Households with a small kitchen want to cook on gas where there is only one 450 mm cupboard to build into. They need a built-in gas hob with three burners: one for sauces, one for everyday pans and one strong enough for a flat-bottomed wok. It is used several times a day, gets boiled over and wiped down, and the pan supports and burners must lift off without tools for washing. A fitter connects the gas from inside the cupboard. Mains power (230 V, 13 A plug) may serve ignition only. The hob must comply with EN 30.

We expect to sell 30,000 a year, at a factory cost of no more than £75. We are a domestic-appliance maker with press, tube, machining, welding, plating and enamelling shops. Our suppliers cast, forge and mould all the usual metals, plastics, rubbers and glass, and sell standard gas and electrical parts.

| Need | Target or limit |
|---|---|
| Cut-out (given) | 430 x 490 mm, worktop 38 to 40 mm thick |
| Width | no more than the 450 mm cupboard |
| Depth below worktop surface, with fixings | at most 60 mm |
| Pan height above worktop | at most 60 mm |
| Mass | at most 11 kg |
| Pans at once | two of 200 mm and one of 260 mm |
| Smallest pan base | 120 mm; 160 mm on the strongest burner |
| Pan load on either side of the hob | 100 N, even if set down on one point |
| Heat, natural gas at 20 mbar | small at most 1.2 kW, middle at least 1.5 kW, large at least 3 kW |
| Lowest flame | at most half of full |
| Boil-over held on each side | 150 ml |
| Gas shut off after flame loss | within 90 s |
| Gas inlet (given) | G1/2 male, takes 40 N·m from the fitter's spanner |

## Design

## Three pans in 450 mm

The pans set the plan. Controls along the front take 84 mm of a 510 mm top, which leaves about 426 mm. With two 200 mm pans at the front, moved out to the edges of the top, and the 260 mm pan nested behind them, the depth is 100 + 193 + 130 = 423 mm. That just fits, but the cook would reach over two lit burners for the heaviest pan.

So the small and middle burners stand one behind the other on the left, 218 mm apart, and the large one sits halfway along the right. The left column needs 418 mm. The large burner is 247 mm from each of the others, and the pans need 230. The price is that a 260 mm pan overhangs the right edge by 16 mm.

## A shell that ties itself together

The top is 450 x 510 mm and covers the cut-out by 10 mm all round. Hanging the gas parts from it would need studs welded to the visible sheet, and the fitter's torque would end there. Instead a tray carries the gas parts, and three cast burner cups are screwed to it from below and to the top from above. The cups space and tie the two sheets.

Both are 0.8 mm pressings: brushed 304 stainless for the top, galvanised steel for the tray. At this volume press tools pay. They ask for sloped walls and rounded corners, and for holes pierced after drawing. The tray goes 40 mm below the worktop. Four stamped bridges bear on the worktop's underside and pull it down, and a foam strip under its flange seals the edge.

Under each pan support the top has a well 4 mm deep and 364 x 194 mm. Less the raised burner seats, each holds about 180 ml. The seats stand 6.5 and 10.5 mm above the well floors, so a boil-over fills the well before it reaches a hole.

## Pan supports for a clumsy pan

Two supports, 392 x 221 mm each, are easier to lift and wash than one. Each has sixteen posts. In welded rod that would be nearly a million joints a year to weld and clean before enamelling, so they are sand cast in iron and enamelled.

The worst case is 100 N on the tip of a long arm. Grey iron breaks at about 200 MPa, and brittle iron under a hot pan is usually given a margin of at least 3, so no section should pass about 65 MPa. On the left support the tip is 62 mm from the cross-bar. An arm about 6 mm wide and 7 mm deep would have a section modulus of 48 mm³ and see 6,200 / 48 = 130 MPa, a margin of only 1.5. So the arms and cross-bars of both supports are 11 mm deep and deepen to 13.5 mm at their posts. That takes 4 mm of height from the flames and adds about 0.3 kg.

- Left arm: 6,200 / 120 = 52 MPa.
- Left cross-bar, 180 mm long: it bends with 100 x 180 / 4 = 4,500 N·mm, or 37 MPa, and each half twists with 3,300 N·mm, or 32 MPa. Together they make 56 MPa.
- Right arm: its tip is 83 mm from the cross-bar, where it is 12 mm deep: 8,300 / 145 = 57 MPa. If the cross-bar gave no help, the arm's root at the end post, 109 mm from the tip, would see 10,900 / 185 = 59 MPa.
- Right cross-bars: less than the left one, as the end of the frame shares the load.

The tips leave an opening of about 90 mm over the left burners and 137 mm over the large one. Silicone feet stand in dimples of the top. Pans sit 51 mm above the worktop and 12 to 18 mm above the burner caps.

## Burners: heat, air and a double ring

At 20 mbar a jet passes about 2.5 kW per mm² of bore. Bores of 0.72, 0.97 and 1.35 mm have 0.41, 0.74 and 1.43 mm², so they give about 1.0, 1.8 and 3.6 kW. Losses in the tap bring the last to about 3.5.

Each jet fires up a short vertical venturi. Its air comes from above the top, through a gap of 5 to 5.5 mm under the crown, and not from inside the cupboard. The slots carry roughly 5 to 7 W per mm².

A single large ring would leave the middle of a wok cold, so the large burner has an outer and an inner ring. Channels must carry gas outward while air rises between them. Closed channels cannot be pulled from a die, so the burner splits at one level plane: the lower casting has four open channels and the upper one roofs them. Two separate rings on top would be one more loose piece to line up.

Crowns and cups are die-cast aluminium. Forged brass is about three times as dense and dearer, which hurts both the £75 and the 11 kg. The caps are pressed steel, enamelled, and held by their weight. A peg under each loose burner drops into its cup in one position only; in any other the burner stands visibly aslant.

## Taps, flame safety and spark

Safety taps with a magnet valve and an ignition switch are bought. Developing our own would cost more than it saves at 90,000 a year. All three share one body, but each has its own low-flame bypass: 0.24, 0.36 and 0.80 mm². With the large one everywhere, the small burner would hardly turn down.

The knobs stand 63 mm apart on a fascia that slopes 5° toward the cook. Each is pushed 3 mm and turns 210°, with full flame at 90°. They are moulded in PC-ABS and chrome plated. A silicone collar closes each stem hole.

A thermocouple and a spark electrode stand beside each crown, with a spark gap of 3 to 4 mm. One bought generator feeds all three electrodes.

## Gas in, and the fitter's spanner

A 16 x 1 mm steel tube runs under the fascia and down the right side to the inlet. If it took the 40 N·m in bending, its section modulus of 166 mm³ would see 241 MPa, above the 235 MPa yield of its steel. So the torque is meant to stop before it. A steel nipple is welded to a 3 mm anchor plate, which two M4 screws 38 mm apart hold to the tray: 40 / 0.038 = 1,050 N each. The nipple's neck, 18.4 mm outside and 12 mm inside, sees 80 MPa.

The inlet elbow is a bought brass union. It points down in a recess of the tray, where the fitter reaches it from below.

From the taps, 8 x 1 mm aluminium pipes run to the cups. Standard olives and one turned brass nut, used six times, seal them. The small plates and straps are stamped.

## Order of assembly

1. Fit jets, thermocouples and electrodes to the cups.
2. Clamp the taps to the welded and plated manifold, smallest bypass on the cook's left. Add pipes and cups.
3. Lower this gas train into the tray with the generator, and screw both down from below. Screw the terminal strip in from above.
4. Tighten the pipe nuts, wire up, fit the elbow, test for leaks and measure each burner's lowest flow.
5. Stick on the foam strip, screw the top to the cups, button in the collars and push on the knobs.
6. Place burners, caps and supports. Pack the clamps loose.

## Check against the brief

- Cut-out and worktop: met. The tray measures 418 x 482 mm at the worktop, and the clamps suit 35 to 45 mm.
- Width: met as drawn, 450 mm; that is the limit, so the tolerance may only run downward.
- Depth: met, 40 mm for the tray and about 53 mm over the clamp screws.
- Pan height: met, 51 mm.
- Mass: met, 9.9 kg.
- Pans at once: met, with the 16 mm overhang.
- Smallest pans: met, from about 90 and 137 mm.
- Pan load: met by calculation, at most 59 MPa in the iron, a margin of 3.4; the steel top under the feet is to be tested.
- Heat: 1.0, 1.8 and 3.5 kW by calculation; to be tested on gas.
- Lowest flame: estimated at 42, 39 and 45%, counting on friction in the bypasses; their areas alone give about 51, 44 and 49%. To be tested, and any bypass that passes half must be made narrower.
- Boil-over: met, about 180 ml a side.
- Flame loss and EN 30: to be tested.
- Inlet: G1/2 male, met; the nipple's neck carries the 40 N·m by calculation. The grip of the two anchor screws and the 0.8 mm tray around them are still to be worked out, then tested. If the screws slip in their 4.5 mm holes, the tube takes a share and the anchor needs a closer fit.
- Washing: met, supports, burners and caps only rest in place and lift off without tools.
- Mains: met, it feeds only the spark generator.
- Cost: not costed, so the £75 isn't shown; it must be worked out before release. Aluminium burners, the shared tap body, the single nut and the pressed shells serve it.

Weak spots that remain:
- The venturis are short, the cap rims hang over part of the slots and the deep arms of the pan supports stand close to the flames, so flame quality needs a trial. This stays open: if the flames burn badly, the cap rims, venturis or arms must be reshaped.
- Bottled gas needs smaller bypasses as well as smaller jets.
- A round-bottomed wok needs a separate ring.
- The taps look alike, so they can be fitted in the wrong order. The small burner could then stay far above half flame, so the leak test must also measure each burner's flow at its lowest setting, at the cost of a little time per hob.
- A hob pushed fully to one side of the cut-out leaves only about 2 mm of foam on the worktop, so the fitter must centre it.

design.py (build123d, millimetres) builds the pieces and their assembly, and ends with product, the parts list, where each made piece names the folder of its shop programs. Its other words: bodies: what moves as one, the first standing still; joins: how the copies of a body hold; joints: a tree, each at 0 in the pose drawn; holds_by: the pair that keeps a setting, or hand, or load; loose: taken away before the rest moves; cables: drawn only; order: each copy with the way it comes from, and how far; show: about six seconds of the product at work; beside: lies by the product; carries: the load of its use; yearly: how many are made in a year; spec: the ratings, loads, sizes and flows of such a product; turn: leaves its place by turning. Part 1 of 2:

FILE: design.py
"""Built-in 45 cm gas hob with three burners. x runs from the knobs to the rear; +y is the cook's left."""
from collections import namedtuple
from functools import cache
from math import cos, pi, radians, sin, sqrt, tan

from build123d import *


SHEET = 0.8  # top and tray
TOP_L, TOP_W = 510, 450
RIM_Z, WELL_Z, DECK_Z, CREST_Z = 40, 42, 46, 54  # worktop, spill wells, deck under the supports, fascia and rear ledge
MID_X, MID_Y = 31, 111  # middle of the left support and its well; the right one is at -MID_Y
DECK_L, STEP_RUN, WELL_L, WELL_W = 393, 6, 364, 194
FASCIA_SLOPE, FASCIA_X = 5, MID_X - DECK_L / 2 - STEP_RUN
KNOB_X, KNOB_PITCH, KNOB_HOLE = -207, 63, 18
DIAL_R, DIAL_STEP, DIAL_DEEP, FULL_FLAME = 25, 15, 0.2, 90

FLOOR_L, FLOOR_W, TRAY_TAPER = 460, 396, 15  # enters a cut-out of 420 to 430 x 490
FLANGE_L, FLANGE_W, FLANGE_Z = 504, 444, RIM_Z + 2  # inside the top's rim, and over the gasket as squeezed
GASKET_W, GASKET_T = 10, 3
CHANNELS_X, PAD_H = (-129, 93), 4
PAD_Z = PAD_H + SHEET
RECESS_X, RECESS_TAPER = 172, 25
RECESS_H, INLET_RECESS_Y, CORD_RECESS_Y = 35, -125, 145
WALL_SLOT, WALL_SLOT_Y, WALL_SLOT_Z = (18, 3), 175, 9
CLAMP_L, CLAMP_W, CLAMP_H, CLAMP_T, CLAMP_HOLE, CLAMP_PILOT = 76, 20, 10, 2.5, 5.5, 3.1  # for worktops 35 to 45 thick
CLAMP_X, FRONT_CLAMPS_Y, REAR_CLAMPS_Y = 218, 186, 90

SUPPORT_L, SUPPORT_W, SUPPORT_H, FRAME_W, FRAME_H = 392, 221, 43, 20, 8
FINGER_W, FINGER_H, FINGER_ROOT, FINGER_RUN, POST_LEAN = 8, 11, 13.5, 50, 7  # deep enough for 100 N on the tip of the longest arm
STATIONS = (-153, -109, -64, 0, 64, 109, 153)
SHORT, LONG, ACROSS, ARM = 45, 71, SUPPORT_W / 2 + 1, 66  # reach of the fingers from the edge; ARM counts from the middle
LEFT_FINGERS = (SHORT, LONG, SHORT, ACROSS, SHORT, LONG, SHORT), SHORT, 2 * ARM
RIGHT_FINGERS = (ACROSS, LONG, SHORT, SUPPORT_W / 2 - ARM + 3, SHORT, LONG, ACROSS), SUPPORT_L / 2 - ARM, 0
RIDGE_Y = 50
FOOT_H, FOOT_PEG, FOOT_DEEP, DIMPLE_R, DIMPLE_H = 4, 5, 4, 4.5, 2  # each foot stands in a dimple of the deck
FEET = GridLocations(SUPPORT_L - FRAME_W, SUPPORT_W - FRAME_W, 2, 2).locations

Burner = namedtuple("Burner", "x y knob seat_z seat_r foot_r crown_r gap ports turn throat bore screws screw_r probe_r probe_at peg jet bypass run rim_z")
AUX = Burner(x=MID_X + STATIONS[1], y=MID_Y, knob=KNOB_PITCH, seat_z=52.5, seat_r=36, foot_r=55, crown_r=26, gap=5.5, ports=20,
             turn=0, throat=4.5, bore=15, screws=2, screw_r=21, probe_r=30.5, probe_at=0, peg=12, jet=0.72, bypass=0.3, run=84, rim_z=19)
SEMI = AUX._replace(x=MID_X + STATIONS[-2], knob=0, seat_r=48, foot_r=66, crown_r=35, ports=28,
                    throat=6, bore=18, screw_r=24, probe_r=39.5, jet=0.97, bypass=0.45, run=MID_Y)
WOK = Burner(x=MID_X, y=-MID_Y, knob=-KNOB_PITCH, seat_z=48.5, seat_r=78, foot_r=88, crown_r=62.5, gap=5, ports=40,
             turn=-135, throat=8, bore=22, screws=4, screw_r=55, probe_r=67, probe_at=180, peg=19, jet=1.35, bypass=1, run=68, rim_z=25)
BURNERS = AUX, SEMI, WOK
WALL, SCREW_TURN = 2.5, 45  # die castings; first screw, seen from the burner's own x axis
RING_H, INNER_H = WOK.rim_z, 29  # cap seats above the burner seat: wok ring, wok centre
PORT_W, PORT_H = 1.5, 5.5
PILOT_H = 0.6  # notches between the ports feed a ring of holding flame under the cap's rim
GATE_H = 2  # pad on the crowns' rims
LEG_Y, LEG_T, SPIGOT = 5.8, 2.4, 4  # twin legs astride the screw heads
KEY_R, KEY_DEEP, KEY_PLAY = 2, 6, 0.4  # one peg keys each crown, which stands aslant until the peg drops into the cup
MOUTH_Z, BELL, VENTURI_TAPER = 38, 1.2, 3
RING_R, INNER_R, WOK_SKIRT = 46, 28.5, 10.5
LID_Z, LID_T, CHANNEL_W, CHANNEL_END, HUB_R, NEST = 13.5, 2, 16, 56, 24.7, 4.5  # the wok crown lies on its venturi at LID_Z
DOME_R, DOME_Z, DOME_GAP = 16.5, 24, 3.5  # the mixture spreads between the venturi's end and this dome
INNER_PORT_D, INNER_PORT_Z, INNER_PORT_STEP, INNER_PORT_RISE = 2, 21.5, 18, 30
CARRY_AT, CARRY_W, CARRY_H = 139.5, 4.4, 7  # carries the flame inward across the wok's ring, in the place of one port
CAP_T, CAP_H, CAP_OVER = 1.5, 4, 1  # the rim has 0.6 of play, for enamel, scatter and the crown's growth in the heat
SMALL_CAP, MEDIUM_CAP = (AUX.crown_r + CAP_OVER, 11), (SEMI.crown_r + CAP_OVER, 20)  # outer radius, dimple
WOK_CAP, RING_CAP = (INNER_R + CAP_OVER, 8), (WOK.crown_r + CAP_OVER, 0, RING_R - CAP_T - 0.7)

# Inside
EAR_T, EAR_OVER, PROBE_APART, PROBE_HOLE, PROBE_NUT = 3.5, 5.5, 16, 6.3, 3
PROBE_D, PROBE_SEAL_D, PROBE_SEAL_T, PROBE_END, ELECTRODE_END = 5, 11, 3, 14, 23
EAR_DROP = SHEET + PROBE_SEAL_T - 1 + PROBE_NUT  # below the burner seat; the top squeezes the probes' seals by 1
TOP_SCREW_HOLE, TOP_PROBE_HOLE, TOP_BORE_PLAY = 5, 6.6, 0.7
PEG_D, PEG_H, PEG_Y, PEG_HOLE = 3, 2, -5, 3.2  # two pegs set each cup in the tray
DUCT_Z, DUCT_D, JET_Z, JET_DEEP, JET_THREAD, CUP_FLOOR = 12.5, 4, 21.5, 9, 6, 11
CUP_FEET, BOSS_H, TAPPED, DRILLED = [(-9.5, 5.5), (9.5, 5.5)], 10, 8.5, 10
UNION_X, UNION_THREAD, UNION_DRILL, UNION_SOCKET = 30, 8.5, 10.5, 15  # M12 x 1 port for an 8 mm tube
SEAT_D, SEAT_ANGLE, OLIVE_D, OLIVE_EDGE, OLIVE_L = 9.8, 30, 10.4, 8.4, 6.5  # 60 degree cones in port and nut, for a standard 8 mm olive
PIPE_D, PIPE_WALL, PIPE_BEND, PIPE_IN, PIPE_LEAD = 8, 1, 24, 14.5, 22
MANIFOLD_D, MANIFOLD_WALL, MANIFOLD_BEND, MANIFOLD_START, FEED_HOLE = 16, 1, 32, 138, 6
PINCH_L, MANIFOLD_FALL = 10, 0.4  # the fall gives a spanner room between the inlet's union and the top
INLET_X, INLET_Y, ELBOW_L, NIPPLE_L, NIPPLE_SOCKET, G12 = 222, -179, 20, 48, 8, 20.96  # G1/2 to ISO 228
NIPPLE_BORE, SOCKET_D, WASHER_T = 12, MANIFOLD_D + 0.1, 2
NIPPLE_AF, NIPPLE_HEX, NIPPLE_NECK, NIPPLE_THREAD, G12_PITCH = 22, 36, 18.4, 9, 1.814
ANCHOR_T, ANCHOR_Z, ANCHOR_X, ANCHOR_Y, ANCHOR_HOLES, ANCHOR_CORNER = 3, 8.5, 143, -141, 38, 4
ANCHOR_OUTLINE = [(-10, 29), (-10, -27), (7, -46), (30, -46), (30, -24), (10, 29)]
ELBOW_AF, ELBOW_DOWN, ELBOW_THREAD, DUST_H, DUST_FLOOR = 19, 20, 10, 11.5, 1.5
NUT_L, NUT_AF, NUT_BORE, NUT_HEX, NUT_NECK = 15, 14, PIPE_D + 0.2, 5, 10.6
TAP_DOWN, TAP_BACK, OUTLET_Z, SADDLE = 24, 19, -8, 9.5
SWITCH_TABS = [(21, -5, 16), (21, 5, 16)]
STEM_D, STEM_FLAT, PUSH, TURN = 6, 4.6, 3, 210
BYPASS_DEEP = 0.8  # the groove that meters the low flame; each burner has its own width
STRAP_T, STRAP_W, STRAP_WRAP, STRAP_FLAT, STRAP_GAP = 2, 14, 35, 4.5, 0.6
STRAP_UP, STRAP_DOWN, STRAP_HOLE = 21.5, 15.5, 16  # its lower ear hooks into the tap; a screw draws the upper one
STRAP_TILT = 30  # of that screw, so that a screwdriver reaches it over the tray's flange
STRAP_FACE = -(MANIFOLD_D / 2 + 2 * STRAP_T) * cos(radians(STRAP_WRAP)) + STRAP_FLAT * sin(radians(STRAP_WRAP)) + STRAP_T
STRAP_KNEE = (MANIFOLD_D / 2 + 2 * STRAP_T) * sin(radians(STRAP_WRAP)) + STRAP_FLAT * cos(radians(STRAP_WRAP))
BRACKET_T, BRACKET_W, BRACKET_HOLE, BRACKET_FOOT, BRACKET_OVER, CLINCH_HOLE = 2, 16, 23, 31, 5, 5.4
ELECTRICS, CORD_Y, CORD_Z = (8, 128), 187, 17
GENERATOR_HOLES, SPARK_OUTLETS, MAINS_TABS = 70, [(x, -22, 14) for x in (-18, 0, 18)], [(x, 21, 14) for x in (-18, 0)]
STRIP_PILOT, STRIP_SEAT, POLE_Z, TAG_T = 1.7, 6.4, 3.4, 0.75
PLUG_H, PLUG_TAIL, PIN_PITCH = 21, 37, 22.2
SCREW_HOLE, DRILL_POINT = 4.5, tan(radians(31))

# Terminal strip and cord grip as sold
STRIP_POLES = 3  # poles
STRIP_PITCH = 8  # pitch
STRIP_L = 23  # length
STRIP_W = 16.5  # width, along the wires
STRIP_H = 13  # height
STRIP_HOLE = 2.7  # fixing hole between poles
STRIP_TUBE = 4.4  # brass tube diameter
STRIP_BORE = 2.8  # wire hole
STRIP_SCREW = 2.5  # clamp screw thread
STRIP_HEAD = 4.0  # clamp screw's head, slotted, held in its shaft
STRIP_SY = 4.2  # screws from the middle, along the wires
GRIP_HOLE = 12  # panel hole, diameter
GRIP_FLATS = 10.8  # panel hole, across its two flats
GRIP_PANEL = SHEET  # panel that its groove takes
GRIP_HEAD = 15  # head, largest width
GRIP_HEAD_T = 6.4  # head stands out from the panel
GRIP_LENGTH = 16  # length in all
GRIP_CORD_W = 6.8  # cord width
GRIP_CORD_H = 6.8  # cord height; equal to the width if round

KNOB_D, KNOB_Z, KNOB_H, RIB_OUT, SEAL_D = 33, 12, 23, 1.5, 27
KNOB_WALL, KNOB_TOP, HUB_WALL, HUB_H, CLIP_T, CLIP_H, FLAT_L, LIP = 2, 2.5, 2, 15, 0.3, 6, 16, 0.3

BASE, HANG = (Align.CENTER, Align.CENTER, Align.MIN), (Align.CENTER, Align.CENTER, Align.MAX)
FLIP = Rot(180, 0, 0)


def slope(degrees):
    return tan(radians(degrees))


def creases(part, above=-1):
    """The sharp edges of a part that lie above a height."""
    normals = {}
    for face in part.faces():
        for edge in face.edges():
            normals.setdefault(edge, []).append(face.normal_at(edge @ 0.5))
    return [e for e, n in normals.items() if n[0].get_angle(n[-1]) > 3 and e.center().Z > above + 0.1]


def level(part, z):
    """The largest flat face at that height."""
    return part.faces().filter_by(Plane.XY).filter_by_position(Axis.Z, z - 0.01, z + 0.01).sort_by(SortBy.AREA)[-1]


def turned(*profile):
    """A round part from its half section."""
    with BuildPart() as part:
        with BuildSketch(Plane.XZ):
            Polygon(*profile, align=None)
        revolve(axis=Axis.Z)
    return part.part


def drilled(d, depth, thread=0, tapped=0):
    """A hole down from z = 0 that ends in the drill's point."""
    with BuildPart() as hole:
        Cylinder(d / 2, depth, align=HANG)
        with Locations((0, 0, -depth)):
            Cone(0, d / 2, d / 2 * DRILL_POINT, align=HANG)
        if thread:
            Cylinder(thread / 2, tapped, align=HANG)
    return hole.part


SEAT_Z = UNION_DRILL + (11 - SEAT_D) / 2 * DRILL_POINT  # depth of the cone's mouth in a port
SEAT_H = SEAT_D / 2 / slope(SEAT_ANGLE)  # from there to its apex
OLIVE_IN = SEAT_Z + (SEAT_D - OLIVE_EDGE) / 2 / slope(SEAT_ANGLE)
NUT_IN = 2 * OLIVE_IN - OLIVE_L - SEAT_Z


def union_port(duct):
    """Thread, cone for the olive, socket for the tube, and the duct behind them."""
    cone = Pos(0, 0, -SEAT_Z) * turned((0, 0), (SEAT_D / 2, 0), (0, -SEAT_H))
    return drilled(11, UNION_DRILL, 12, UNION_THREAD) + cone + drilled(NUT_BORE, UNION_SOCKET) + drilled(DUCT_D, duct)


# Places
def at_burner(b, z):
    return Location((b.x, b.y, z), b.turn)


def at_crown(b, z=0):
    return at_burner(b, b.seat_z + z) * Rot(0, 0, SCREW_TURN)


def at_knob(b):
    return Location((KNOB_X, b.knob, CREST_Z - (FASCIA_X - KNOB_X) * slope(FASCIA_SLOPE)), (0, -FASCIA_SLOPE, 0))


def at_tap(b):
    return at_knob(b) * Pos(0, 0, -TAP_DOWN)


def screws(b):
    return [Rot(0, 0, SCREW_TURN + 360 * k / b.screws) * Pos(b.screw_r, 0) for k in range(b.screws)]


def probes(b):
    """Thermocouple and electrode."""
    return [Rot(0, 0, b.probe_at) * Pos(sqrt(b.probe_r**2 - PROBE_APART**2 / 4), side * PROBE_APART / 2) for side in (-1, 1)]


def key(b):
    """The crown's peg, toward the probes."""
    return Rot(0, 0, b.probe_at) * Pos(b.bore + 1, 0)


def pegs(b):
    return [Pos(side * b.peg, PEG_Y) for side in (-1, 1)]


SUPPORT_AT = [Pos(MID_X, side * MID_Y, DECK_Z - DIMPLE_H + FOOT_H) for side in (1, -1)]
CUP_UNION = Location((0, -UNION_X, DUCT_Z), (90, 0, 0))  # z points out of the port
TAP_UNION = Location((UNION_X, 0, OUTLET_Z), (0, 90, 0))
MAGNET, SADDLE_AT = Location((UNION_X, 17, -4), (0, 90, 0)), Location((-TAP_BACK, 0, 0), (0, 90, 0))
MANIFOLD_X, _, MANIFOLD_Z = (at_tap(SEMI) * Pos(-TAP_BACK, 0, 0)).position
MANIFOLD = Location((MANIFOLD_X, 0, MANIFOLD_Z), (0, MANIFOLD_FALL, 0))
MANIFOLD_END = INLET_X - ELBOW_L - NIPPLE_L + NIPPLE_SOCKET
INLET, ANCHOR = MANIFOLD * Pos(INLET_X - MANIFOLD_X, INLET_Y), Pos(ANCHOR_X, ANCHOR_Y, ANCHOR_Z)
ANCHOR_SCREWS = [Pos(0, side * ANCHOR_HOLES / 2) for side in (-1, 1)]
STRAP_EAR = Rot(0, STRAP_TILT, 0) * Location((STRAP_FACE, 0, STRAP_HOLE), (0, -90, 0))
STRAP_SCREW = Pos(-TAP_BACK, 0, 0) * STRAP_EAR
INNER_PORTS = [Rot(0, 0, 45 + 90 * q + INNER_PORT_STEP * (k - 1.5)) * Location((INNER_R + 0.4, 0, INNER_PORT_Z), (0, 90 - INNER_PORT_RISE, 0))
               for q in range(4) for k in range(4)]
PLUG = Pos(110, 233, PLUG_H / 2)
BRACKETS = [Pos(MANIFOLD_X, side * 98, PAD_Z) for side in (1, -1)]
GENERATOR, STRIP, EARTH = (Pos(*ELECTRICS, PAD_Z) * Pos(x, y) for x, y in ((0, -35), (0, 20), (32, 40)))
CORD = Location((RECESS_X + CORD_Z * slope(RECESS_TAPER), CORD_Y, CORD_Z), (0, 90 + RECESS_TAPER, 0))
TRAY_SCREWS = [*(at_burner(b, PAD_Z) * Pos(p) for b in BURNERS for p in CUP_FEET), *(p * Pos(BRACKET_HOLE, 0) for p in BRACKETS),
               *(ANCHOR * p for p in ANCHOR_SCREWS), *(GENERATOR * Pos(side * GENERATOR_HOLES / 2, 0) for side in (-1, 1)), EARTH]
STRIP_SCREWS = [STRIP * Pos(side * STRIP_PITCH / 2, 0) for side in (-1, 1)]
TRAY_HOLES = [*((p, SCREW_HOLE) for p in TRAY_SCREWS), *((p, STRIP_PILOT) for p in STRIP_SCREWS),
              *((at_burner(b, PAD_Z) * p, PEG_HOLE) for b in BURNERS for p in pegs(b)),
              *((Pos(x, side * y), CLAMP_PILOT) for x, y in ((-CLAMP_X, FRONT_CLAMPS_Y), (CLAMP_X, REAR_CLAMPS_Y)) for side in (-1, 1))]
VENT, VENTS = (40, 4), [(x, y) for x in (-72, 170) for y in range(-36, 37, 12)]
HUB_Z = KNOB_H - KNOB_TOP - HUB_H
TOP_HOLES = [*((at_knob(b), KNOB_HOLE) for b in BURNERS), *((at_burner(b, b.seat_z), 2 * (b.bore + TOP_BORE_PLAY)) for b in BURNERS),
             *((at_burner(b, b.seat_z) * key(b), 2 * (KEY_R + KEY_PLAY + TOP_BORE_PLAY)) for b in BURNERS),
             *((at_burner(b, b.seat_z) * p, TOP_SCREW_HOLE) for b in BURNERS for p in screws(b)),
             *((at_burner(b, b.seat_z) * p, TOP_PROBE_HOLE) for b in BURNERS for p in probes(b))]
WINDOW_X, WINDOW_Z, WINDOW_W = (190, INLET_X - 4), (8, RECESS_H + 1), (33, 46)  # the spanner's jaws swing in it
WALL_WINDOW = [(INLET_Y + side * WINDOW_W[k] / 2, WINDOW_Z[k]) for side, k in ((-1, 0), (1, 0), (1, 1), (-1, 1))]


# Pressings
@cache
def top_form():
    """The solid whose skin is the top."""
    rear = MID_X + DECK_L / 2
    with BuildPart() as form:
        with BuildSketch(Plane.XY.offset(RIM_Z)):
            RectangleRounded(TOP_L, TOP_W, 14)
        extrude(amount=20, taper=15)
        with BuildSketch(Plane.XZ) as side:  # fascia, deck and rear ledge
            Polygon((-TOP_L, 0), (TOP_L, 0), (TOP_L, CREST_Z), (rear + STEP_RUN, CREST_Z), (rear, DECK_Z), (FASCIA_X + STEP_RUN, DECK_Z),
                    (FASCIA_X, CREST_Z), (-TOP_L, CREST_Z - (TOP_L + FASCIA_X) * slope(FASCIA_SLOPE)), align=None)
            fillet(side.vertices().filter_by_position(Axis.X, -TOP_L / 2, TOP_L / 2), 4)
        extrude(amount=TOP_W, both=True, mode=Mode.INTERSECT)
        fillet(creases(form.part, RIM_Z), 3)
        with BuildSketch(Plane.XY.offset(DECK_Z)):
            with Locations((MID_X, MID_Y), (MID_X, -MID_Y)):
                RectangleRounded(WELL_L, WELL_W, 20)
        extrude(amount=WELL_Z - DECK_Z, taper=45, mode=Mode.SUBTRACT)
        for b in BURNERS:
            with Locations((b.x, b.y, WELL_Z)):
                Cone(b.foot_r, b.seat_r, b.seat_z - WELL_Z, align=BASE)
        with Locations([s * p * Pos(0, 0, -FOOT_H) for s in SUPPORT_AT for p in FEET]):  # dimples for the feet
            Cone(DIMPLE_R, DIMPLE_R + DIMPLE_H, DIMPLE_H, align=BASE, mode=Mode.SUBTRACT)
        fillet(creases(form.part, RIM_Z), 3)
    return form.part


def dial_marks():
    """Coined round each knob: a dash for off, and dots from full to low flame."""
    with BuildPart() as marks:
        with BuildSketch(*(Plane(at_knob(b)) for b in BURNERS)):
            with Locations((DIAL_R + 1, 0)):
                SlotOverall(4.5, 2)
            with Locations([Rot(0, 0, angle) * Pos(DIAL_R, 0) for angle in range(FULL_FLAME, TURN + 1, DIAL_STEP)]):
                Circle(1)
        extrude(amount=-DIAL_DEEP)
    return marks.part


@cache
def make_top():
    with BuildPart() as top:
        add(top_form())
        offset(amount=-SHEET, openings=top.faces().sort_by(Axis.Z)[0])
        add(dial_marks(), mode=Mode.SUBTRACT)
        for place, d in TOP_HOLES:
            with Locations(place):
                Cylinder(d / 2, 4, mode=Mode.SUBTRACT)
    return top.part

@cache
def tray_form():
    """The solid whose skin is the tray before it is trimmed."""
    grow = 2 * FLANGE_Z * slope(TRAY_TAPER)
    with BuildPart() as form:
        with BuildSketch(Plane.XY.offset(FLANGE_Z)):
            RectangleRounded(FLOOR_L + grow, FLOOR_W + grow, 25)
        extrude(amount=-FLANGE_Z, taper=TRAY_TAPER)
        with BuildSketch(Plane.XZ) as channels:
            with Locations([(x, 0) for x in CHANNELS_X]):
                Trapezoid(42, PAD_H, 27, align=(Align.CENTER, Align.MIN))
        extrude(amount=FLOOR_W, both=True, mode=Mode.SUBTRACT)
        with BuildSketch():
            with Locations((RECESS_X, INLET_RECESS_Y)):  # recess for the inlet
                RectangleRounded(150, 150, 30, align=(Align.MIN, Align.MAX))
            with Locations((RECESS_X, CORD_RECESS_Y)):  # recess in which the cord bends clear of the worktop
                RectangleRounded(150, 150, 30, align=(Align.MIN, Align.MIN))
        extrude(amount=RECESS_H, taper=RECESS_TAPER, mode=Mode.SUBTRACT)
        with BuildSketch():  # pads that keep the screw heads above the floor
            for b in BURNERS:
                with Locations((b.x, b.y)):
                    Circle(b.peg + 11)
            with Locations([Pos(0, 0, -PAD_Z) * p * Pos(BRACKET_HOLE, 0) for p in BRACKETS]):
                Circle(19)
            with Locations(ELECTRICS):
                RectangleRounded(108, 120, 20)
        extrude(amount=PAD_H, taper=55, mode=Mode.SUBTRACT)
        with BuildSketch():  # pad for the inlet's anchor
            with Locations((ANCHOR_X, ANCHOR_Y)):
                RectangleRounded(46, ANCHOR_HOLES + 38, 18)
        extrude(amount=ANCHOR_Z - SHEET, taper=50, mode=Mode.SUBTRACT)
        with Locations((0, 0, FLANGE_Z)):
            Box(FLANGE_L + 60, FLANGE_W + 60, 20, align=BASE)
        fillet([e for e in creases(form.part) if abs(e.center().X) < FLANGE_L / 2 and abs(e.center().Y) < FLANGE_W / 2], 4)
    return form.part


def cord_hole():
    with BuildSketch(Plane(CORD)) as hole:
        Circle(GRIP_HOLE / 2)
        Rectangle(GRIP_HOLE, GRIP_FLATS, mode=Mode.INTERSECT)
    return hole.sketch.face()

@cache
def make_tray():
    with BuildPart() as tray:
        add(tray_form())
        offset(amount=-SHEET, openings=tray.faces().sort_by(Axis.Z)[-1])
        with BuildSketch():
            RectangleRounded(FLANGE_L, FLANGE_W, 12)
            with Locations((sum(WINDOW_X) / 2, INLET_Y)):  # the inlet comes through the recess's roof and wall
                RectangleRounded(WINDOW_X[1] - WINDOW_X[0], WINDOW_W[1], 1, mode=Mode.SUBTRACT)
        extrude(amount=DECK_Z, mode=Mode.INTERSECT)
        with BuildSketch(Plane.YZ.offset(RECESS_X)) as window:
            Polygon(*WALL_WINDOW, align=None)
            fillet(window.vertices(), 1)
        extrude(amount=WINDOW_X[0] + 2 - RECESS_X, mode=Mode.SUBTRACT)
        for place, d in TRAY_HOLES:
            with Locations(place):
                Cylinder(d / 2, 6, mode=Mode.SUBTRACT)
        with BuildSketch():
            with Locations(VENTS):
                SlotOverall(*VENT)
        extrude(amount=PAD_Z, mode=Mode.SUBTRACT)
        with BuildSketch(Plane.YZ):
            with Locations((-WALL_SLOT_Y, WALL_SLOT_Z), (WALL_SLOT_Y, WALL_SLOT_Z)):
                SlotOverall(*WALL_SLOT)
        extrude(amount=-TOP_L, mode=Mode.SUBTRACT)
        extrude(cord_hole(), 2, both=True, mode=Mode.SUBTRACT)
    return tray.part


def make_gasket():
    """Foam strip under the tray's flange. The worktop squeezes it by a third, and so spreads it against the top's rim."""
    with BuildPart() as gasket:
        with BuildSketch():
            RectangleRounded(TOP_L - 3, TOP_W - 3, 12.5)
            offset(amount=-GASKET_W, mode=Mode.SUBTRACT)
        extrude(amount=-GASKET_T)
    return gasket.part


def make_clamp():
    """A bridge: its screw goes into the tray's floor, one leg bears on that floor and the other under the worktop."""
    with BuildPart() as clamp:
        with BuildSketch(Plane.XZ):
            RectangleRounded(CLAMP_L, 2 * CLAMP_H, 2 * CLAMP_T, align=(Align.CENTER, Align.MIN))
            offset(amount=-CLAMP_T, mode=Mode.SUBTRACT)
        extrude(amount=CLAMP_W / 2, both=True)
        split(bisect_by=Plane.XY.offset(CLAMP_H), keep=Keep.BOTTOM)
        Cylinder(CLAMP_HOLE / 2, CLAMP_H, mode=Mode.SUBTRACT)
    return clamp.part


@cache
def make_cap(outer, dimple=0, inner=0, height=CAP_H):
    """A cap with a turned-down rim; its seat lies on z = 0. A ring has a second rim at its inner radius."""
    with BuildPart() as cap:
        with BuildSketch(Plane.XZ) as section:
            with Locations((inner, CAP_T)):
                Rectangle(outer - inner, height, align=(Align.MIN, Align.MAX))
            fillet([v for v in section.vertices().group_by(Axis.Y)[-1] if v.X > 0], 2 * CAP_T)
        revolve(axis=Axis.Z)
        if dimple:
            with Locations((0, 0, CAP_T)):
                Cone(dimple - 2, dimple, 1, align=HANG, mode=Mode.SUBTRACT)
            fillet(creases(cap.part, 0), 2)
        offset(amount=-CAP_T, openings=cap.faces().sort_by(Axis.Z)[0])
    return cap.part


# Pan supports
@cache
def support_core():
    """The room inside the frame and under the fingers, which deepen toward their posts."""
    length, width, knee = SUPPORT_L - 2 * FRAME_W, SUPPORT_W - 2 * FRAME_W, SUPPORT_H - FINGER_ROOT
    with BuildPart() as room:
        Box(length, width, knee, align=BASE)
        with BuildSketch(Plane.XY.offset(knee)):
            Rectangle(length, width)
        with BuildSketch(Plane.XY.offset(SUPPORT_H - FINGER_H)):
            Rectangle(length - 2 * FINGER_RUN, width - 2 * FINGER_RUN)
        loft(ruled=True)
        with BuildSketch():
            RectangleRounded(length - 0.2, width - 0.2, 7)
        extrude(amount=SUPPORT_H, taper=2, mode=Mode.INTERSECT)
        fillet(room.edges().filter_by_position(Axis.Z, knee - 1, knee + 1), 4)
    return room.part


@cache
def support_pattern(reaches, end_reach, middle_arm):
    """Frame and fingers, still solid underneath."""
    with BuildPart() as pattern:
        with BuildSketch():
            with PolarLocations(0, 2):
                for x, reach in zip(STATIONS, reaches):
                    with Locations((x, SUPPORT_W / 2 - reach)):
                        Rectangle(FINGER_W, reach + 5, align=(Align.CENTER, Align.MIN))
                with Locations((SUPPORT_L / 2 - end_reach, 0)):
                    Rectangle(end_reach + 5, FINGER_W, align=(Align.MIN, Align.CENTER))
            if middle_arm:
                Rectangle(middle_arm, FINGER_W)
        extrude(amount=SUPPORT_H + 1, taper=1.3)
        with BuildPart(mode=Mode.INTERSECT) as posts:
            with BuildSketch():
                Rectangle(SUPPORT_L - 1, SUPPORT_W - 1)
            extrude(amount=SUPPORT_H, taper=POST_LEAN)
            fillet(posts.edges().group_by(Axis.Z)[-1], 3.5)
        fillet(creases(pattern.part, 0), 1.2)
        Box(SUPPORT_L + 20, SUPPORT_W + 20, FRAME_H, align=BASE)
        fillet([e for wire in level(pattern.part, FRAME_H).inner_wires() for e in wire.edges()], 3)
        with BuildSketch(Plane.XY.offset(FRAME_H)):  # ridges across the short bars
            with GridLocations(SUPPORT_L - FRAME_W, 2 * RIDGE_Y, 2, 2):
                Rectangle(FRAME_W + 10, 7)
        extrude(amount=2, taper=40)
        with BuildSketch():
            RectangleRounded(SUPPORT_L, SUPPORT_W, 6)
        extrude(amount=SUPPORT_H + 1, taper=POST_LEAN, mode=Mode.INTERSECT)
    return pattern.part


@cache
def make_support(reaches, end_reach, middle_arm):
    with BuildPart() as support:
        add(support_pattern(reaches, end_reach, middle_arm))
        add(support_core(), mode=Mode.SUBTRACT)
        with Locations([p * FLIP for p in FEET]):
            add(drilled(FOOT_PEG, FOOT_DEEP), mode=Mode.SUBTRACT)
    return support.part


def make_foot():  # its barb grips in the drilled hole
    r = FOOT_PEG / 2
    return turned((0, -FOOT_H), (DIMPLE_R - 1.3, -FOOT_H), (DIMPLE_R + 0.7, DIMPLE_H - FOOT_H), (DIMPLE_R + 0.8, 0),
                  (r + 0.1, 0), (r + 0.1, 1.2), (r + 0.4, 1.2), (r + 0.4, 1.7), (r - 0.3, FOOT_DEEP - 0.5), (0, FOOT_DEEP - 0.5))


# Burners
@cache
def cup_casting(b):
    ear, top, outer = b.seat_z - EAR_DROP - PAD_Z, b.seat_z - SHEET - PAD_Z, b.bore + WALL + 0.2
    with BuildPart() as cup:
        with Locations((0, 0, ear)):
            Cone(outer - 0.8, outer, ear - CUP_FLOOR, align=HANG)
            fillet(cup.edges().group_by(Axis.Z)[0], 1.5)
            Cone(outer, outer - 0.2, top - ear, align=BASE)
            with Locations(screws(b)):
                Cone(4.5, 4.35, top - ear, align=BASE)
                Cone(4.25, 4.5, BOSS_H - top + ear, align=HANG)
            with Locations(key(b)):
                Cone(4.7, 4.55, top - ear, align=BASE)
        with BuildSketch(Plane.XY.offset(ear)):  # arms to the screws, and the ear for both probes
            with PolarLocations(0, b.screws, SCREW_TURN):
                Rectangle(b.screw_r, 8, align=(Align.MIN, Align.CENTER))
            with Locations(Rot(0, 0, b.probe_at)):
                RectangleRounded(b.probe_r + EAR_OVER, PROBE_APART + 12, 5, align=(Align.MIN, Align.CENTER))
        extrude(amount=-EAR_T, taper=2)
        with BuildSketch(Plane.XY.offset(ear)):  # ribs that take the screwdriver's push
            with PolarLocations(0, b.screws, SCREW_TURN):
                Rectangle(b.screw_r, 3.2, align=(Align.MIN, Align.CENTER))
        extrude(amount=top - BOSS_H - ear, taper=2)
        with Locations((0, 0, top)):
            Cone(b.bore - 1.2, b.bore, top - CUP_FLOOR - WALL, align=HANG, mode=Mode.SUBTRACT)
            with Locations(key(b)):
                Cone(KEY_R, KEY_R + KEY_PLAY, KEY_DEEP - 0.3, align=HANG, mode=Mode.SUBTRACT)
        fillet(cup.edges().filter_by_position(Axis.Z, CUP_FLOOR + WALL - 0.1, CUP_FLOOR + WALL + 0.1), 1.5)
        with Locations((0, 0, CUP_FLOOR + 1)):  # jet boss and feet
            Cone(5.3, 4.8, JET_Z - CUP_FLOOR - 1, align=BASE)
            with Locations(CUP_FEET):
                Cone(4, 4.35, CUP_FLOOR + 1, align=HANG)
            with Locations(pegs(b)):
                Cone(2.4, 2.75, CUP_FLOOR + 1, align=HANG)
        with Locations(pegs(b)):
            Cone(PEG_D / 2 - 0.2, PEG_D / 2, PEG_H, align=HANG)
        fillet(level(cup.part, CUP_FLOOR + WALL).inner_wires()[0].edges(), 1)
        with Locations(CUP_UNION):  # union boss and gas duct
            add(turned((0, 0), (8, 0), (8.4, -UNION_SOCKET), (4.3, -UNION_SOCKET - 5.5), (4.3, -UNION_X - 3), (0, -UNION_X - 5)))
    return cup.part


@cache
def make_cup(b):
    with BuildPart() as cup:
        add(cup_casting(b))
        for places, d in ((screws(b), 4), (probes(b), PROBE_HOLE)):
            with Locations([Pos(0, 0, b.seat_z - EAR_DROP - PAD_Z) * p for p in places]):
                Cylinder(d / 2, 2 * BOSS_H, mode=Mode.SUBTRACT)
        with Locations([Pos(p) * FLIP for p in CUP_FEET]):
            add(drilled(3.3, DRILLED, 4, TAPPED), mode=Mode.SUBTRACT)
        with Locations((0, 0, JET_Z)):
            add(drilled(5.2, JET_DEEP, 6, JET_THREAD), mode=Mode.SUBTRACT)
        with Locations(CUP_UNION):
            add(union_port(UNION_X), mode=Mode.SUBTRACT)
    return cup.part


def venturi_bore(b, top):
    """Widens from the throat, above the jet, to its end at the height top."""
    throat = MOUTH_Z + BELL - b.seat_z
    return Pos(0, 0, throat) * Solid.make_cone(b.throat, b.throat + (top - throat) * slope(VENTURI_TAPER), top - throat)


def crown_foot(b):
    """What hangs under a crown: the venturi tube, four pairs of legs that stand on the top and centre it in the cup, and its key."""
    length, start = b.gap + b.seat_z - MOUTH_Z, b.bore - 6.5
    with BuildPart() as foot:
        with Locations((0, 0, b.gap)):
            Cone(b.throat + 2, b.throat + 2 + length * slope(VENTURI_TAPER), length, align=HANG)
            with Locations(Rot(0, 0, -SCREW_TURN) * key(b)):
                Cone(KEY_R - 0.5, KEY_R + 0.2, b.gap + KEY_DEEP, align=HANG)
        with Locations((0, 0, b.gap - length)):
            Cone(b.throat + BELL, b.throat, BELL, align=BASE, mode=Mode.SUBTRACT)
        for reach, depth in ((b.crown_r - 6, b.gap), (sqrt(b.bore**2 - (LEG_Y + LEG_T / 2) ** 2) - 0.1, b.gap + SPIGOT)):
            with BuildSketch(Plane.XY.offset(b.gap)):
                with PolarLocations(0, 4), Locations((start, -LEG_Y), (start, LEG_Y)):
                    Rectangle(reach - start, LEG_T, align=(Align.MIN, Align.CENTER))
            extrude(amount=-depth, taper=2)
    return foot.part


def rim(r, top):
    """Section of a crown's rim: the ledge under the ports, the wall that centres the cap, and the cap's seat."""
    return (r - 0.25, top - PORT_H), (r - 1, top - PORT_H), (r - 1.15, top - 1.3), (r - 2.5, top), (r - 4, top)


def flame_ports(radius, count, top, pilots=True):
    """Slots, open at the top, through a wall at that radius; shallow notches lie between them."""
    with BuildPart() as ports:
        for first, width, depth in [(180 / count, PORT_W + 0.5, PORT_H), (0, PORT_W, PILOT_H)][:1 + pilots]:
            with BuildSketch(Plane.XY.offset(top)):
                with PolarLocations(radius, count, first):
                    Rectangle(8, width)
            extrude(amount=-depth, taper=2.5)
    return ports.part


def gate_pad(radius, z):
    with BuildPart() as pad:
        with Locations((radius + 0.1, 0, z)):  # a small flat on the rim, where the gate is trimmed
            Box(1, radius / 5, GATE_H, align=(Align.MAX, Align.CENTER, Align.MIN))
    return pad.part


@cache
def make_crown(b):
    r, floor = b.crown_r, b.gap + WALL
    with BuildPart() as crown:
        with BuildSketch(Plane.XZ) as section:
            Polygon((0, b.gap), (r, b.gap), *rim(r, b.rim_z), (r - 4.6, floor), (0, floor), align=None)
            fillet(section.vertices().group_by(Axis.Y)[1].sort_by(Axis.X)[-1], 2)
        revolve(axis=Axis.Z)
        add(crown_foot(b))
        fillet([e for wire in level(crown.part, b.gap).inner_wires() for e in wire.edges()], 0.6)
        add(venturi_bore(b, floor), mode=Mode.SUBTRACT)
        add(flame_ports(r - 2, b.ports, b.rim_z), mode=Mode.SUBTRACT)
        add(gate_pad(r, b.gap))
    return crown.part


def channel_plan(width, hub, reach):
    """A hub with four arms."""
    with BuildSketch() as plan:
        Circle(hub)
        with PolarLocations(0, 2, 0, 180):
            Rectangle(2 * reach, width)
        Circle(reach, mode=Mode.INTERSECT)
    return plan.sketch


@cache
def make_wok_venturi():
    """The venturi, and four channels that lead the mixture out under the crown's ring. Their walls end in one plane, on which the crown lies."""
    b, floor, end = WOK, WOK.gap + WALL, DOME_Z - DOME_GAP
    with BuildPart() as venturi:
        extrude(Pos(0, 0, b.gap) * channel_plan(CHANNEL_W + 2 * WALL, HUB_R + WALL, CHANNEL_END + WALL), LID_Z - b.gap, taper=2)
        with BuildPart(mode=Mode.SUBTRACT) as channels:
            extrude(Pos(0, 0, LID_Z) * channel_plan(CHANNEL_W, HUB_R, CHANNEL_END), floor - LID_Z, taper=3)
            fillet(channels.edges().group_by(Axis.Z)[0], 1)
        with Locations((0, 0, floor)):
            Cone(b.throat + 4, b.throat + 3.6, end - floor, align=BASE)
        fillet(level(venturi.part, floor).inner_wires()[0].edges(), 1)
        add(crown_foot(b))
        fillet([e for wire in level(venturi.part, b.gap).inner_wires() for e in wire.edges()], 0.6)
        add(venturi_bore(b, end), mode=Mode.SUBTRACT)
        add(gate_pad(CHANNEL_END + WALL, b.gap))
    return venturi.part


@cache
def wok_casting():
    """Outer ring and inner burner in one, so that both seats of the ring cap are whole. Four arms roof the channels; air rises between them."""
    r, inner, floor, arm = WOK.crown_r, INNER_R, LID_Z + LID_T, CHANNEL_W + 2 * WALL
    with BuildPart() as crown:
        with BuildSketch(Plane.XZ) as ring:
            Polygon((RING_R - 0.4, LID_Z), (RING_R - 0.1, LID_Z - NEST), (RING_R + 2.2, LID_Z - NEST), (RING_R + 2.5, LID_Z),
                    (r - 2.7, LID_Z), (r - 2.3, WOK_SKIRT), (r - 0.15, WOK_SKIRT), (r, LID_Z), *rim(r, RING_H), (r - 4.5, floor),
                    (RING_R + 3.1, floor), (RING_R + 2.6, RING_H), (RING_R + 1.3, RING_H), (RING_R, RING_H - 1.3), align=None)
            fillet(ring.vertices().filter_by_position(Axis.Y, LID_Z, floor).filter_by_position(Axis.X, RING_R + 2, r - 2), 0.8)
        revolve(axis=Axis.Z)
        with BuildSketch(Plane.XY.offset(LID_Z)):  # the inner rim is notched to nest over the channels
            with PolarLocations(RING_R, 4):
                Rectangle(12, arm)
        extrude(amount=-NEST, taper=-5, mode=Mode.SUBTRACT)
        with BuildSketch(Plane.XY.offset(LID_Z)):
            add(channel_plan(arm, inner, RING_R + 1))
            Circle(HUB_R + 1, mode=Mode.SUBTRACT)
        extrude(amount=LID_T, taper=3)
        with BuildSketch(Plane.XZ) as centre:
            Polygon((HUB_R, LID_Z), (inner + 1.3, LID_Z), (inner + 1.1, floor + 3), *rim(inner, INNER_H), (inner - 4.6, floor + 2), (DOME_R + LID_T, floor + 2),
                    (DOME_R + LID_T - 0.4, DOME_Z + LID_T), (0, DOME_Z + LID_T), (0, DOME_Z), (DOME_R - 0.5, DOME_Z), (DOME_R, floor), (HUB_R - 0.2, floor), align=None)
            fillet(centre.vertices().filter_by_position(Axis.Y, floor, DOME_Z + LID_T).filter_by_position(Axis.X, 1, HUB_R), 0.6)
        revolve(axis=Axis.Z)
        with BuildSketch(Plane.XY.offset(floor + 2)):  # feed the inner flames
            with PolarLocations((DOME_R + LID_T + inner - 4.6) / 2, 8, 22.5):
                Circle(1.9)
        extrude(amount=-LID_T, taper=4, mode=Mode.SUBTRACT)
        with BuildSketch(Plane.XY.offset(floor + 1)):  # the channels open into the ring through its floor
            add(channel_plan(CHANNEL_W, inner, CHANNEL_END))
            Circle(RING_R + 4, mode=Mode.SUBTRACT)
        extrude(amount=LID_Z - floor - 1, taper=4, mode=Mode.SUBTRACT)
        for inside, length, width, top, taper in ((inner - 3, 12, 7, INNER_H - 4, 4), (inner + 0.7, 7, 6, INNER_H + 2.5, 5)):  # lugs that guide the cap onto its seat
            with BuildSketch(Plane.XY.offset(floor)):
                with PolarLocations(inside + length / 2, 4):
                    RectangleRounded(length, width, 2)
            extrude(amount=top - floor, taper=taper)
        fillet(crown.edges().group_by(Axis.Z)[-1], 0.5)
        with BuildSketch(Plane.XY.offset(LID_Z)):  # cores the lugs out
            with PolarLocations(inner + 2.5, 4):
                SlotOverall(7.5, 3)
        extrude(amount=9, taper=4, mode=Mode.SUBTRACT)
        add(flame_ports(r - 2, WOK.ports, RING_H), mode=Mode.SUBTRACT)
        across = Rot(0, 0, CARRY_AT) * Pos((RING_R + r) / 2 - 0.7, 0)
        with BuildSketch(Plane(across).offset(floor)):  # bridge across the gutter
            Rectangle(12.4, CARRY_W + 4.4)
        extrude(amount=RING_H - floor, taper=2)
        for size, top, bottom in (((24, CARRY_W), RING_H, RING_H - CARRY_H), ((6, CARRY_W - 0.8), RING_H - CARRY_H, LID_Z), ((1.8, 12), RING_H, RING_H - 2)):
            with BuildSketch(Plane(across).offset(top)):  # the flame's trough in it, an air way from below, and a gas bleed
                Rectangle(*size)
            extrude(amount=bottom - top, taper=2.5, mode=Mode.SUBTRACT)
        add(flame_ports(RING_R + 1.5, 8, RING_H, pilots=False), mode=Mode.SUBTRACT)
        add(gate_pad(r, LID_Z))
    return crown.part


def make_wok_crown():
    with BuildPart() as crown:
        add(wok_casting())
        with Locations(INNER_PORTS):
            Cylinder(INNER_PORT_D / 2, 12, mode=Mode.SUBTRACT)
    return crown.part


# Controls
@cache
def make_knob():
    r = KNOB_D / 2
    with BuildPart() as knob:
        Cone(r + 0.25, r, KNOB_H, align=BASE)
        fillet(knob.edges().group_by(Axis.Z)[-1], 0.8)
        with BuildSketch():  # index rib
            with Locations((r + RIB_OUT, 0)):
                RectangleRounded(4, 3.2, 1, align=(Align.MAX, Align.CENTER))
        extrude(amount=KNOB_H - 2, taper=1)
        Cone(r - KNOB_WALL + 0.25, r - KNOB_WALL, KNOB_H - KNOB_TOP, align=BASE, mode=Mode.SUBTRACT)
        extrude(Pos(0, 0, HUB_Z) * stem_section(CLIP_T + HUB_WALL), HUB_H, taper=-0.6)
        fillet(level(knob.part, KNOB_H - KNOB_TOP).edges(), 0.6)
        for play, depth in ((CLIP_T, CLIP_H), (0.2, HUB_H)):  # the clip's seat, and the D that bears on the stem at the stops
            extrude(Pos(0, 0, HUB_Z) * stem_section(play), depth, taper=0.55, mode=Mode.SUBTRACT)
    return knob.part

def stem_section(more=0):
    """The taps' 6 mm D stem."""
    with BuildSketch() as section:
        Circle(STEM_D / 2 + more)
        with Locations((STEM_FLAT - STEM_D / 2 + more, 0)):
            Rectangle(STEM_D, 2 * STEM_D, align=(Align.MIN, Align.CENTER), mode=Mode.SUBTRACT)
    return section.sketch


def make_knob_seal():
    """A collar that buttons into the fascia; its neck is squeezed by the hole, and a thin lip closes round the stem."""
    r, neck, stem, roof = SEAL_D / 2, KNOB_HOLE / 2 + LIP, STEM_D / 2 - LIP, KNOB_Z - 2
    with BuildPart() as seal:
        with BuildSketch(Plane.XZ) as section:
            Polygon((stem, KNOB_Z), (r - 0.2, KNOB_Z), (r, 0), (r - 1.8, 0), (r - 2.1, roof), (neck, roof), (neck, -SHEET), (neck + 0.7, -SHEET),
                    (neck - 0.6, -3), (neck - 1.6, -3), (neck - 1.9, roof), (stem + 2, roof), (stem, KNOB_Z - 1.4), align=None)
            fillet(section.vertices().group_by(Axis.Y)[-1].sort_by(Axis.X)[-1], 1.5)
        revolve(axis=Axis.Z)
    return seal.part


# Gas train
def tube(points, d, wall, radius):
    with BuildPart() as pipe:
        with BuildLine() as way:
            FilletPolyline(*points, radius=radius)
        with BuildSketch(Plane(points[0], z_dir=points[1] - points[0])):
            Circle(d / 2)
            Circle(d / 2 - wall, mode=Mode.SUBTRACT)
        sweep(path=way.wire())
    return pipe.part


MANIFOLD_WAY = [Vector(0, MANIFOLD_START), Vector(0, INLET_Y), Vector(MANIFOLD_END - MANIFOLD_X, INLET_Y)]
FEEDS = [Location((0, b.knob, 0), (0, 90 - FASCIA_SLOPE - MANIFOLD_FALL, 0)) for b in BURNERS]

def make_manifold():
    """Its free end is pinched shut and seam welded."""
    flat, whole = MANIFOLD_START - PINCH_L, MANIFOLD_START - PINCH_L - 1.2 * MANIFOLD_D
    wide = pi * (MANIFOLD_D - MANIFOLD_WALL) / 2 + MANIFOLD_WALL
    with BuildPart() as manifold:
        add(tube([Vector(0, whole), *MANIFOLD_WAY[1:]], MANIFOLD_D, MANIFOLD_WALL, MANIFOLD_BEND))
        for wall, mode in ((0, Mode.ADD), (MANIFOLD_WALL, Mode.SUBTRACT)):
            with BuildSketch(Plane.XZ.offset(-whole)):
                SlotCenterToCenter(0.02, MANIFOLD_D - 2 * wall, rotation=90)
            with BuildSketch(Plane.XZ.offset(-flat)):
                SlotCenterToCenter(wide - 2 * MANIFOLD_WALL, max(2 * (MANIFOLD_WALL - wall), 0.1), rotation=90)
            loft(mode=mode)
        with BuildSketch(Plane.XZ.offset(-flat)):
            SlotOverall(wide, 2 * MANIFOLD_WALL, rotation=90)
        extrude(amount=-PINCH_L)
        with Locations(FEEDS):
            Cylinder(FEED_HOLE / 2, MANIFOLD_D, align=BASE, mode=Mode.SUBTRACT)
    return manifold.part


def make_nipple():
    """G1/2 male, with a flat face for the elbow's washer. Its hexagon lies on the anchor, and stands out of the tray for a spanner."""
    r = NIPPLE_AF / 2
    with BuildPart() as nipple:
        with BuildSketch():
            RegularPolygon(r, 6, major_radius=False)
        extrude(amount=NIPPLE_HEX)
        Cone(r - 0.2, r - 0.2 + 2 * NIPPLE_HEX, NIPPLE_HEX, align=BASE, mode=Mode.INTERSECT)
        Cylinder(NIPPLE_NECK / 2, NIPPLE_L, align=BASE)
        with Locations((0, 0, NIPPLE_L)):
            Cylinder(G12 / 2, NIPPLE_THREAD, align=HANG)
        chamfer(nipple.edges().group_by(Axis.Z)[-1], 1.2)
        Cylinder(NIPPLE_BORE / 2, NIPPLE_L, align=BASE, mode=Mode.SUBTRACT)
        Cylinder(SOCKET_D / 2, NIPPLE_SOCKET, align=BASE, mode=Mode.SUBTRACT)
    return nipple.part


def make_anchor():
    """Welded under the nipple. It takes the installer's torque in its own plane to two screws, so that the tube bears none."""
    with BuildPart() as anchor:
        with BuildSketch() as plate:
            Polygon(*ANCHOR_OUTLINE, align=None)
            fillet(plate.vertices(), ANCHOR_CORNER)
            with Locations(ANCHOR_SCREWS):
                Circle(CLINCH_HOLE / 2, mode=Mode.SUBTRACT)
        extrude(amount=ANCHOR_T)
    return anchor.part


def make_bracket():
    r, top = MANIFOLD_D / 2, MANIFOLD_Z - PAD_Z + BRACKET_OVER
    with BuildPart() as bracket:
        with BuildSketch(Plane.XZ) as section:
            Polygon((r, top), (r, 0), (BRACKET_FOOT, 0), (BRACKET_FOOT, BRACKET_T), (r + BRACKET_T, BRACKET_T), (r + BRACKET_T, top), align=None)
            fillet(section.vertices().sort_by_distance((r, 0, 0))[0], 2 * BRACKET_T)
            fillet(section.vertices().filter_by(lambda v: abs(v.X - r - BRACKET_T) + abs(v.Y - BRACKET_T) < 0.01), BRACKET_T)
        extrude(amount=BRACKET_W / 2, both=True)
        with Locations((BRACKET_HOLE, 0)):
            Cylinder(CLINCH_HOLE / 2, 10, mode=Mode.SUBTRACT)
    return bracket.part


def make_strap():
    """Draws a tap onto the manifold, whose axis is y."""
    r = (MANIFOLD_D + STRAP_T) / 2
    with BuildPart() as strap:
        with BuildSketch(Plane.XZ):
            with BuildLine():
                for side, wrap, reach in ((1, STRAP_WRAP + STRAP_TILT, STRAP_UP), (-1, STRAP_WRAP, STRAP_DOWN)):
                    hug = JernArc((-r, 0), (0, side), r, -side * wrap)
                    flat = PolarLine(hug @ 1, STRAP_FLAT, direction=hug % 1)
                    bend = JernArc(flat @ 1, flat % 1, 1.5 * STRAP_T, side * STRAP_WRAP)
                    PolarLine(bend @ 1, reach - STRAP_KNEE, direction=bend % 1)
            trace(line_width=STRAP_T)
        extrude(amount=STRAP_W / 2, both=True)
        with Locations(STRAP_EAR):
            Cylinder(SCREW_HOLE / 2, 10, mode=Mode.SUBTRACT)
    return strap.part


def make_tap_seal():
    """A saddle washer, drawn 0.4 into the manifold that squeezes it."""
    with BuildPart() as seal:
        with Locations((0, 0, SADDLE)):
            Cylinder(5.3, 5, align=HANG)
        Cylinder(MANIFOLD_D / 2 - 0.4, 20, rotation=(90, 0, 0), mode=Mode.SUBTRACT)
        Cylinder(FEED_HOLE / 2 - 0.1, 30, mode=Mode.SUBTRACT)
    return seal.part


def unions(b):
    return at_tap(b) * TAP_UNION, at_burner(b, PAD_Z) * CUP_UNION


def pipe_way(b):
    """From the tap's socket, which is the origin, to the cup's."""
    tap, cup = unions(b)
    points = [(end * Pos(0, 0, z)).position for end, z in ((tap, -PIPE_IN), (tap, PIPE_LEAD), (cup, b.run - UNION_X), (cup, -PIPE_IN))]
    return [p - points[0] for p in points]


def at_pipe(b):
    return Pos((unions(b)[0] * Pos(0, 0, -PIPE_IN)).position)


def make_pipe(b):
    return tube(pipe_way(b), PIPE_D, PIPE_WALL, PIPE_BEND)


def make_tube_nut():
    """M12 x 1 male; its cone drives the olive onto the seat."""
    with BuildPart() as nut:
        Cylinder(6, UNION_THREAD, align=BASE)
        chamfer(nut.edges().group_by(Axis.Z)[0], 0.6)
        Cylinder(NUT_NECK / 2, NUT_L, align=BASE)
        with BuildSketch(Plane.XY.offset(NUT_L - NUT_HEX)):
            RegularPolygon(NUT_AF / 2, 6, major_radius=False)
        extrude(amount=NUT_HEX)
        Cone(NUT_AF / 2 - 0.1 + 2 * NUT_L, NUT_AF / 2 - 0.1, NUT_L, align=BASE, mode=Mode.INTERSECT)
        Cylinder(NUT_BORE / 2, NUT_L, align=BASE, mode=Mode.SUBTRACT)
        Cone(SEAT_D / 2, 0, SEAT_H, align=BASE, mode=Mode.SUBTRACT)
    return nut.part


# Bought parts
def make_dust_cap():
    """Screws onto the G1/2 inlet until the hob is connected."""
    with BuildPart() as cap:
        Cone(12, 12.2, DUST_H, align=BASE)
        fillet(cap.edges().group_by(Axis.Z)[0], 2)
        with Locations((0, 0, DUST_FLOOR)):
            Cylinder(G12 / 2, DUST_H, align=BASE, mode=Mode.SUBTRACT)
    return cap.part


# Bought parts inside the hob
def make_tap_body():
    """Safety tap with a saddle for a 16 mm manifold; stem along z, gas in at -x and out at +x. Springs and magnet are left out"""
    face, back, slot = STRAP_FACE, STRAP_FACE + STRAP_T + STRAP_GAP, -STRAP_DOWN - 0.3
    with BuildPart() as body:
        with Locations((0, 0, -18)):
            Cylinder(10, 31, align=BASE)
        with BuildSketch(Plane.XZ):  # saddle, with the strap's hook below and the boss for its screw above
            with Locations((-TAP_BACK, 0)):
                Polygon((back, 0), (back, slot), (face, slot), (face, slot + 4), (face - 2, slot + 4), (face - 2, slot - 2),
                        (TAP_BACK, slot - 2), (TAP_BACK, 10), (8, 10), align=None)
                with Locations(Rot(0, 0, -STRAP_TILT) * Pos(back, 0)):
                    Rectangle(6.5, STRAP_HOLE + 4, align=Align.MIN)
        extrude(amount=STRAP_W / 2, both=True)
        for end, d, length in ((TAP_UNION, 16, UNION_X), (MAGNET, 15, 36)):
            with Locations(end):
                Cylinder(d / 2, length, align=HANG)
        with Locations(MAGNET):  # socket for the thermocouple
            Cylinder(3, 4, align=BASE)
        with Locations(SADDLE_AT):
            Cylinder(MANIFOLD_D / 2, 20, rotation=(90, 0, 0), mode=Mode.SUBTRACT)
            Box(MANIFOLD_D, 20, 5, align=HANG, mode=Mode.SUBTRACT)
            Cylinder(6, SADDLE, align=BASE, mode=Mode.SUBTRACT)
            with Locations((0, 0, SADDLE)):  # spigot that enters the feed hole
                Cylinder(FEED_HOLE / 2 - 0.1, 3.5, align=HANG)
            Cylinder(DUCT_D / 2, TAP_BACK, align=BASE, mode=Mode.SUBTRACT)
        with Locations(STRAP_SCREW):
            Cylinder(2, 10, align=HANG, mode=Mode.SUBTRACT)
        with Locations(TAP_UNION):
            add(union_port(UNION_X - 2), mode=Mode.SUBTRACT)
        with Locations((0, 0, -13 - PUSH)):
            Cylinder(5.03, 22 + PUSH, align=BASE, mode=Mode.SUBTRACT)
        Cylinder(STEM_D / 2 + 0.05, 20, align=BASE, mode=Mode.SUBTRACT)
    return body.part


def make_tap_spindle(b):
    """Stem and plug. The neck takes the gas in; a flute meets the outlet at full flame, and a fine groove from there to the stop."""
    top = TAP_DOWN + KNOB_Z + KNOB_H - KNOB_TOP
    with BuildPart() as spindle:
        with BuildSketch(Plane.XZ):
            Polygon((0, -13), (5, -13), (5, -2), (3, -2), (3, 5), (5, 5), (5, 9), (STEM_D / 2, 9), (STEM_D / 2, top - FLAT_L), (0, top - FLAT_L), align=None)
        revolve(axis=Axis.Z)
        extrude(Pos(0, 0, top) * stem_section(), -FLAT_L)
        with Locations(Rot(0, 0, -FULL_FLAME) * Pos(5, 0, -2)):
            Cylinder(2.5, 8, align=HANG, mode=Mode.SUBTRACT)
        with BuildSketch(Plane.XZ.rotated((0, 0, -TURN))):
            with Locations((5, OUTLET_Z + 1)):
                Rectangle(2 * BYPASS_DEEP, b.bypass)
        revolve(axis=Axis.Z, revolution_arc=TURN - FULL_FLAME, mode=Mode.SUBTRACT)
    return spindle.part


def make_tap_switch():
    with BuildPart() as switch:
        with Locations((5, 0, 13)):
            Box(20, 20, 6, align=BASE)
        with Locations(SWITCH_TABS):
            Box(6, 2.8, 0.8, align=(Align.MAX, Align.CENTER, Align.CENTER))
        Cylinder(STEM_D / 2 + 0.2, 40, mode=Mode.SUBTRACT)
    return switch.part


def make_knob_clip():
    """A split D sleeve of spring steel; it bites into the knob's hub and grips the stem."""
    with BuildPart() as clip:
        with BuildSketch():
            add(stem_section(CLIP_T))
            add(stem_section(-0.1), mode=Mode.SUBTRACT)
            Rectangle(STEM_D, 0.8, align=(Align.MAX, Align.CENTER), mode=Mode.SUBTRACT)
        extrude(amount=CLIP_H)
    return clip.part


def make_jet(bore):
    with BuildPart() as jet:
        with BuildSketch():
            RegularPolygon(3.5, 6, major_radius=False)
        extrude(amount=2.5)
        add(turned((0, -4.5), (3, -4.5), (3, 2.5), (2.1, 3.5), (0, 3.5)))
        add(turned((0, -4.5), (1.5, -4.5), (1.5, 0.5), (bore / 2, 1.5), (bore / 2, 3.5), (0, 3.5)), mode=Mode.SUBTRACT)
    return jet.part
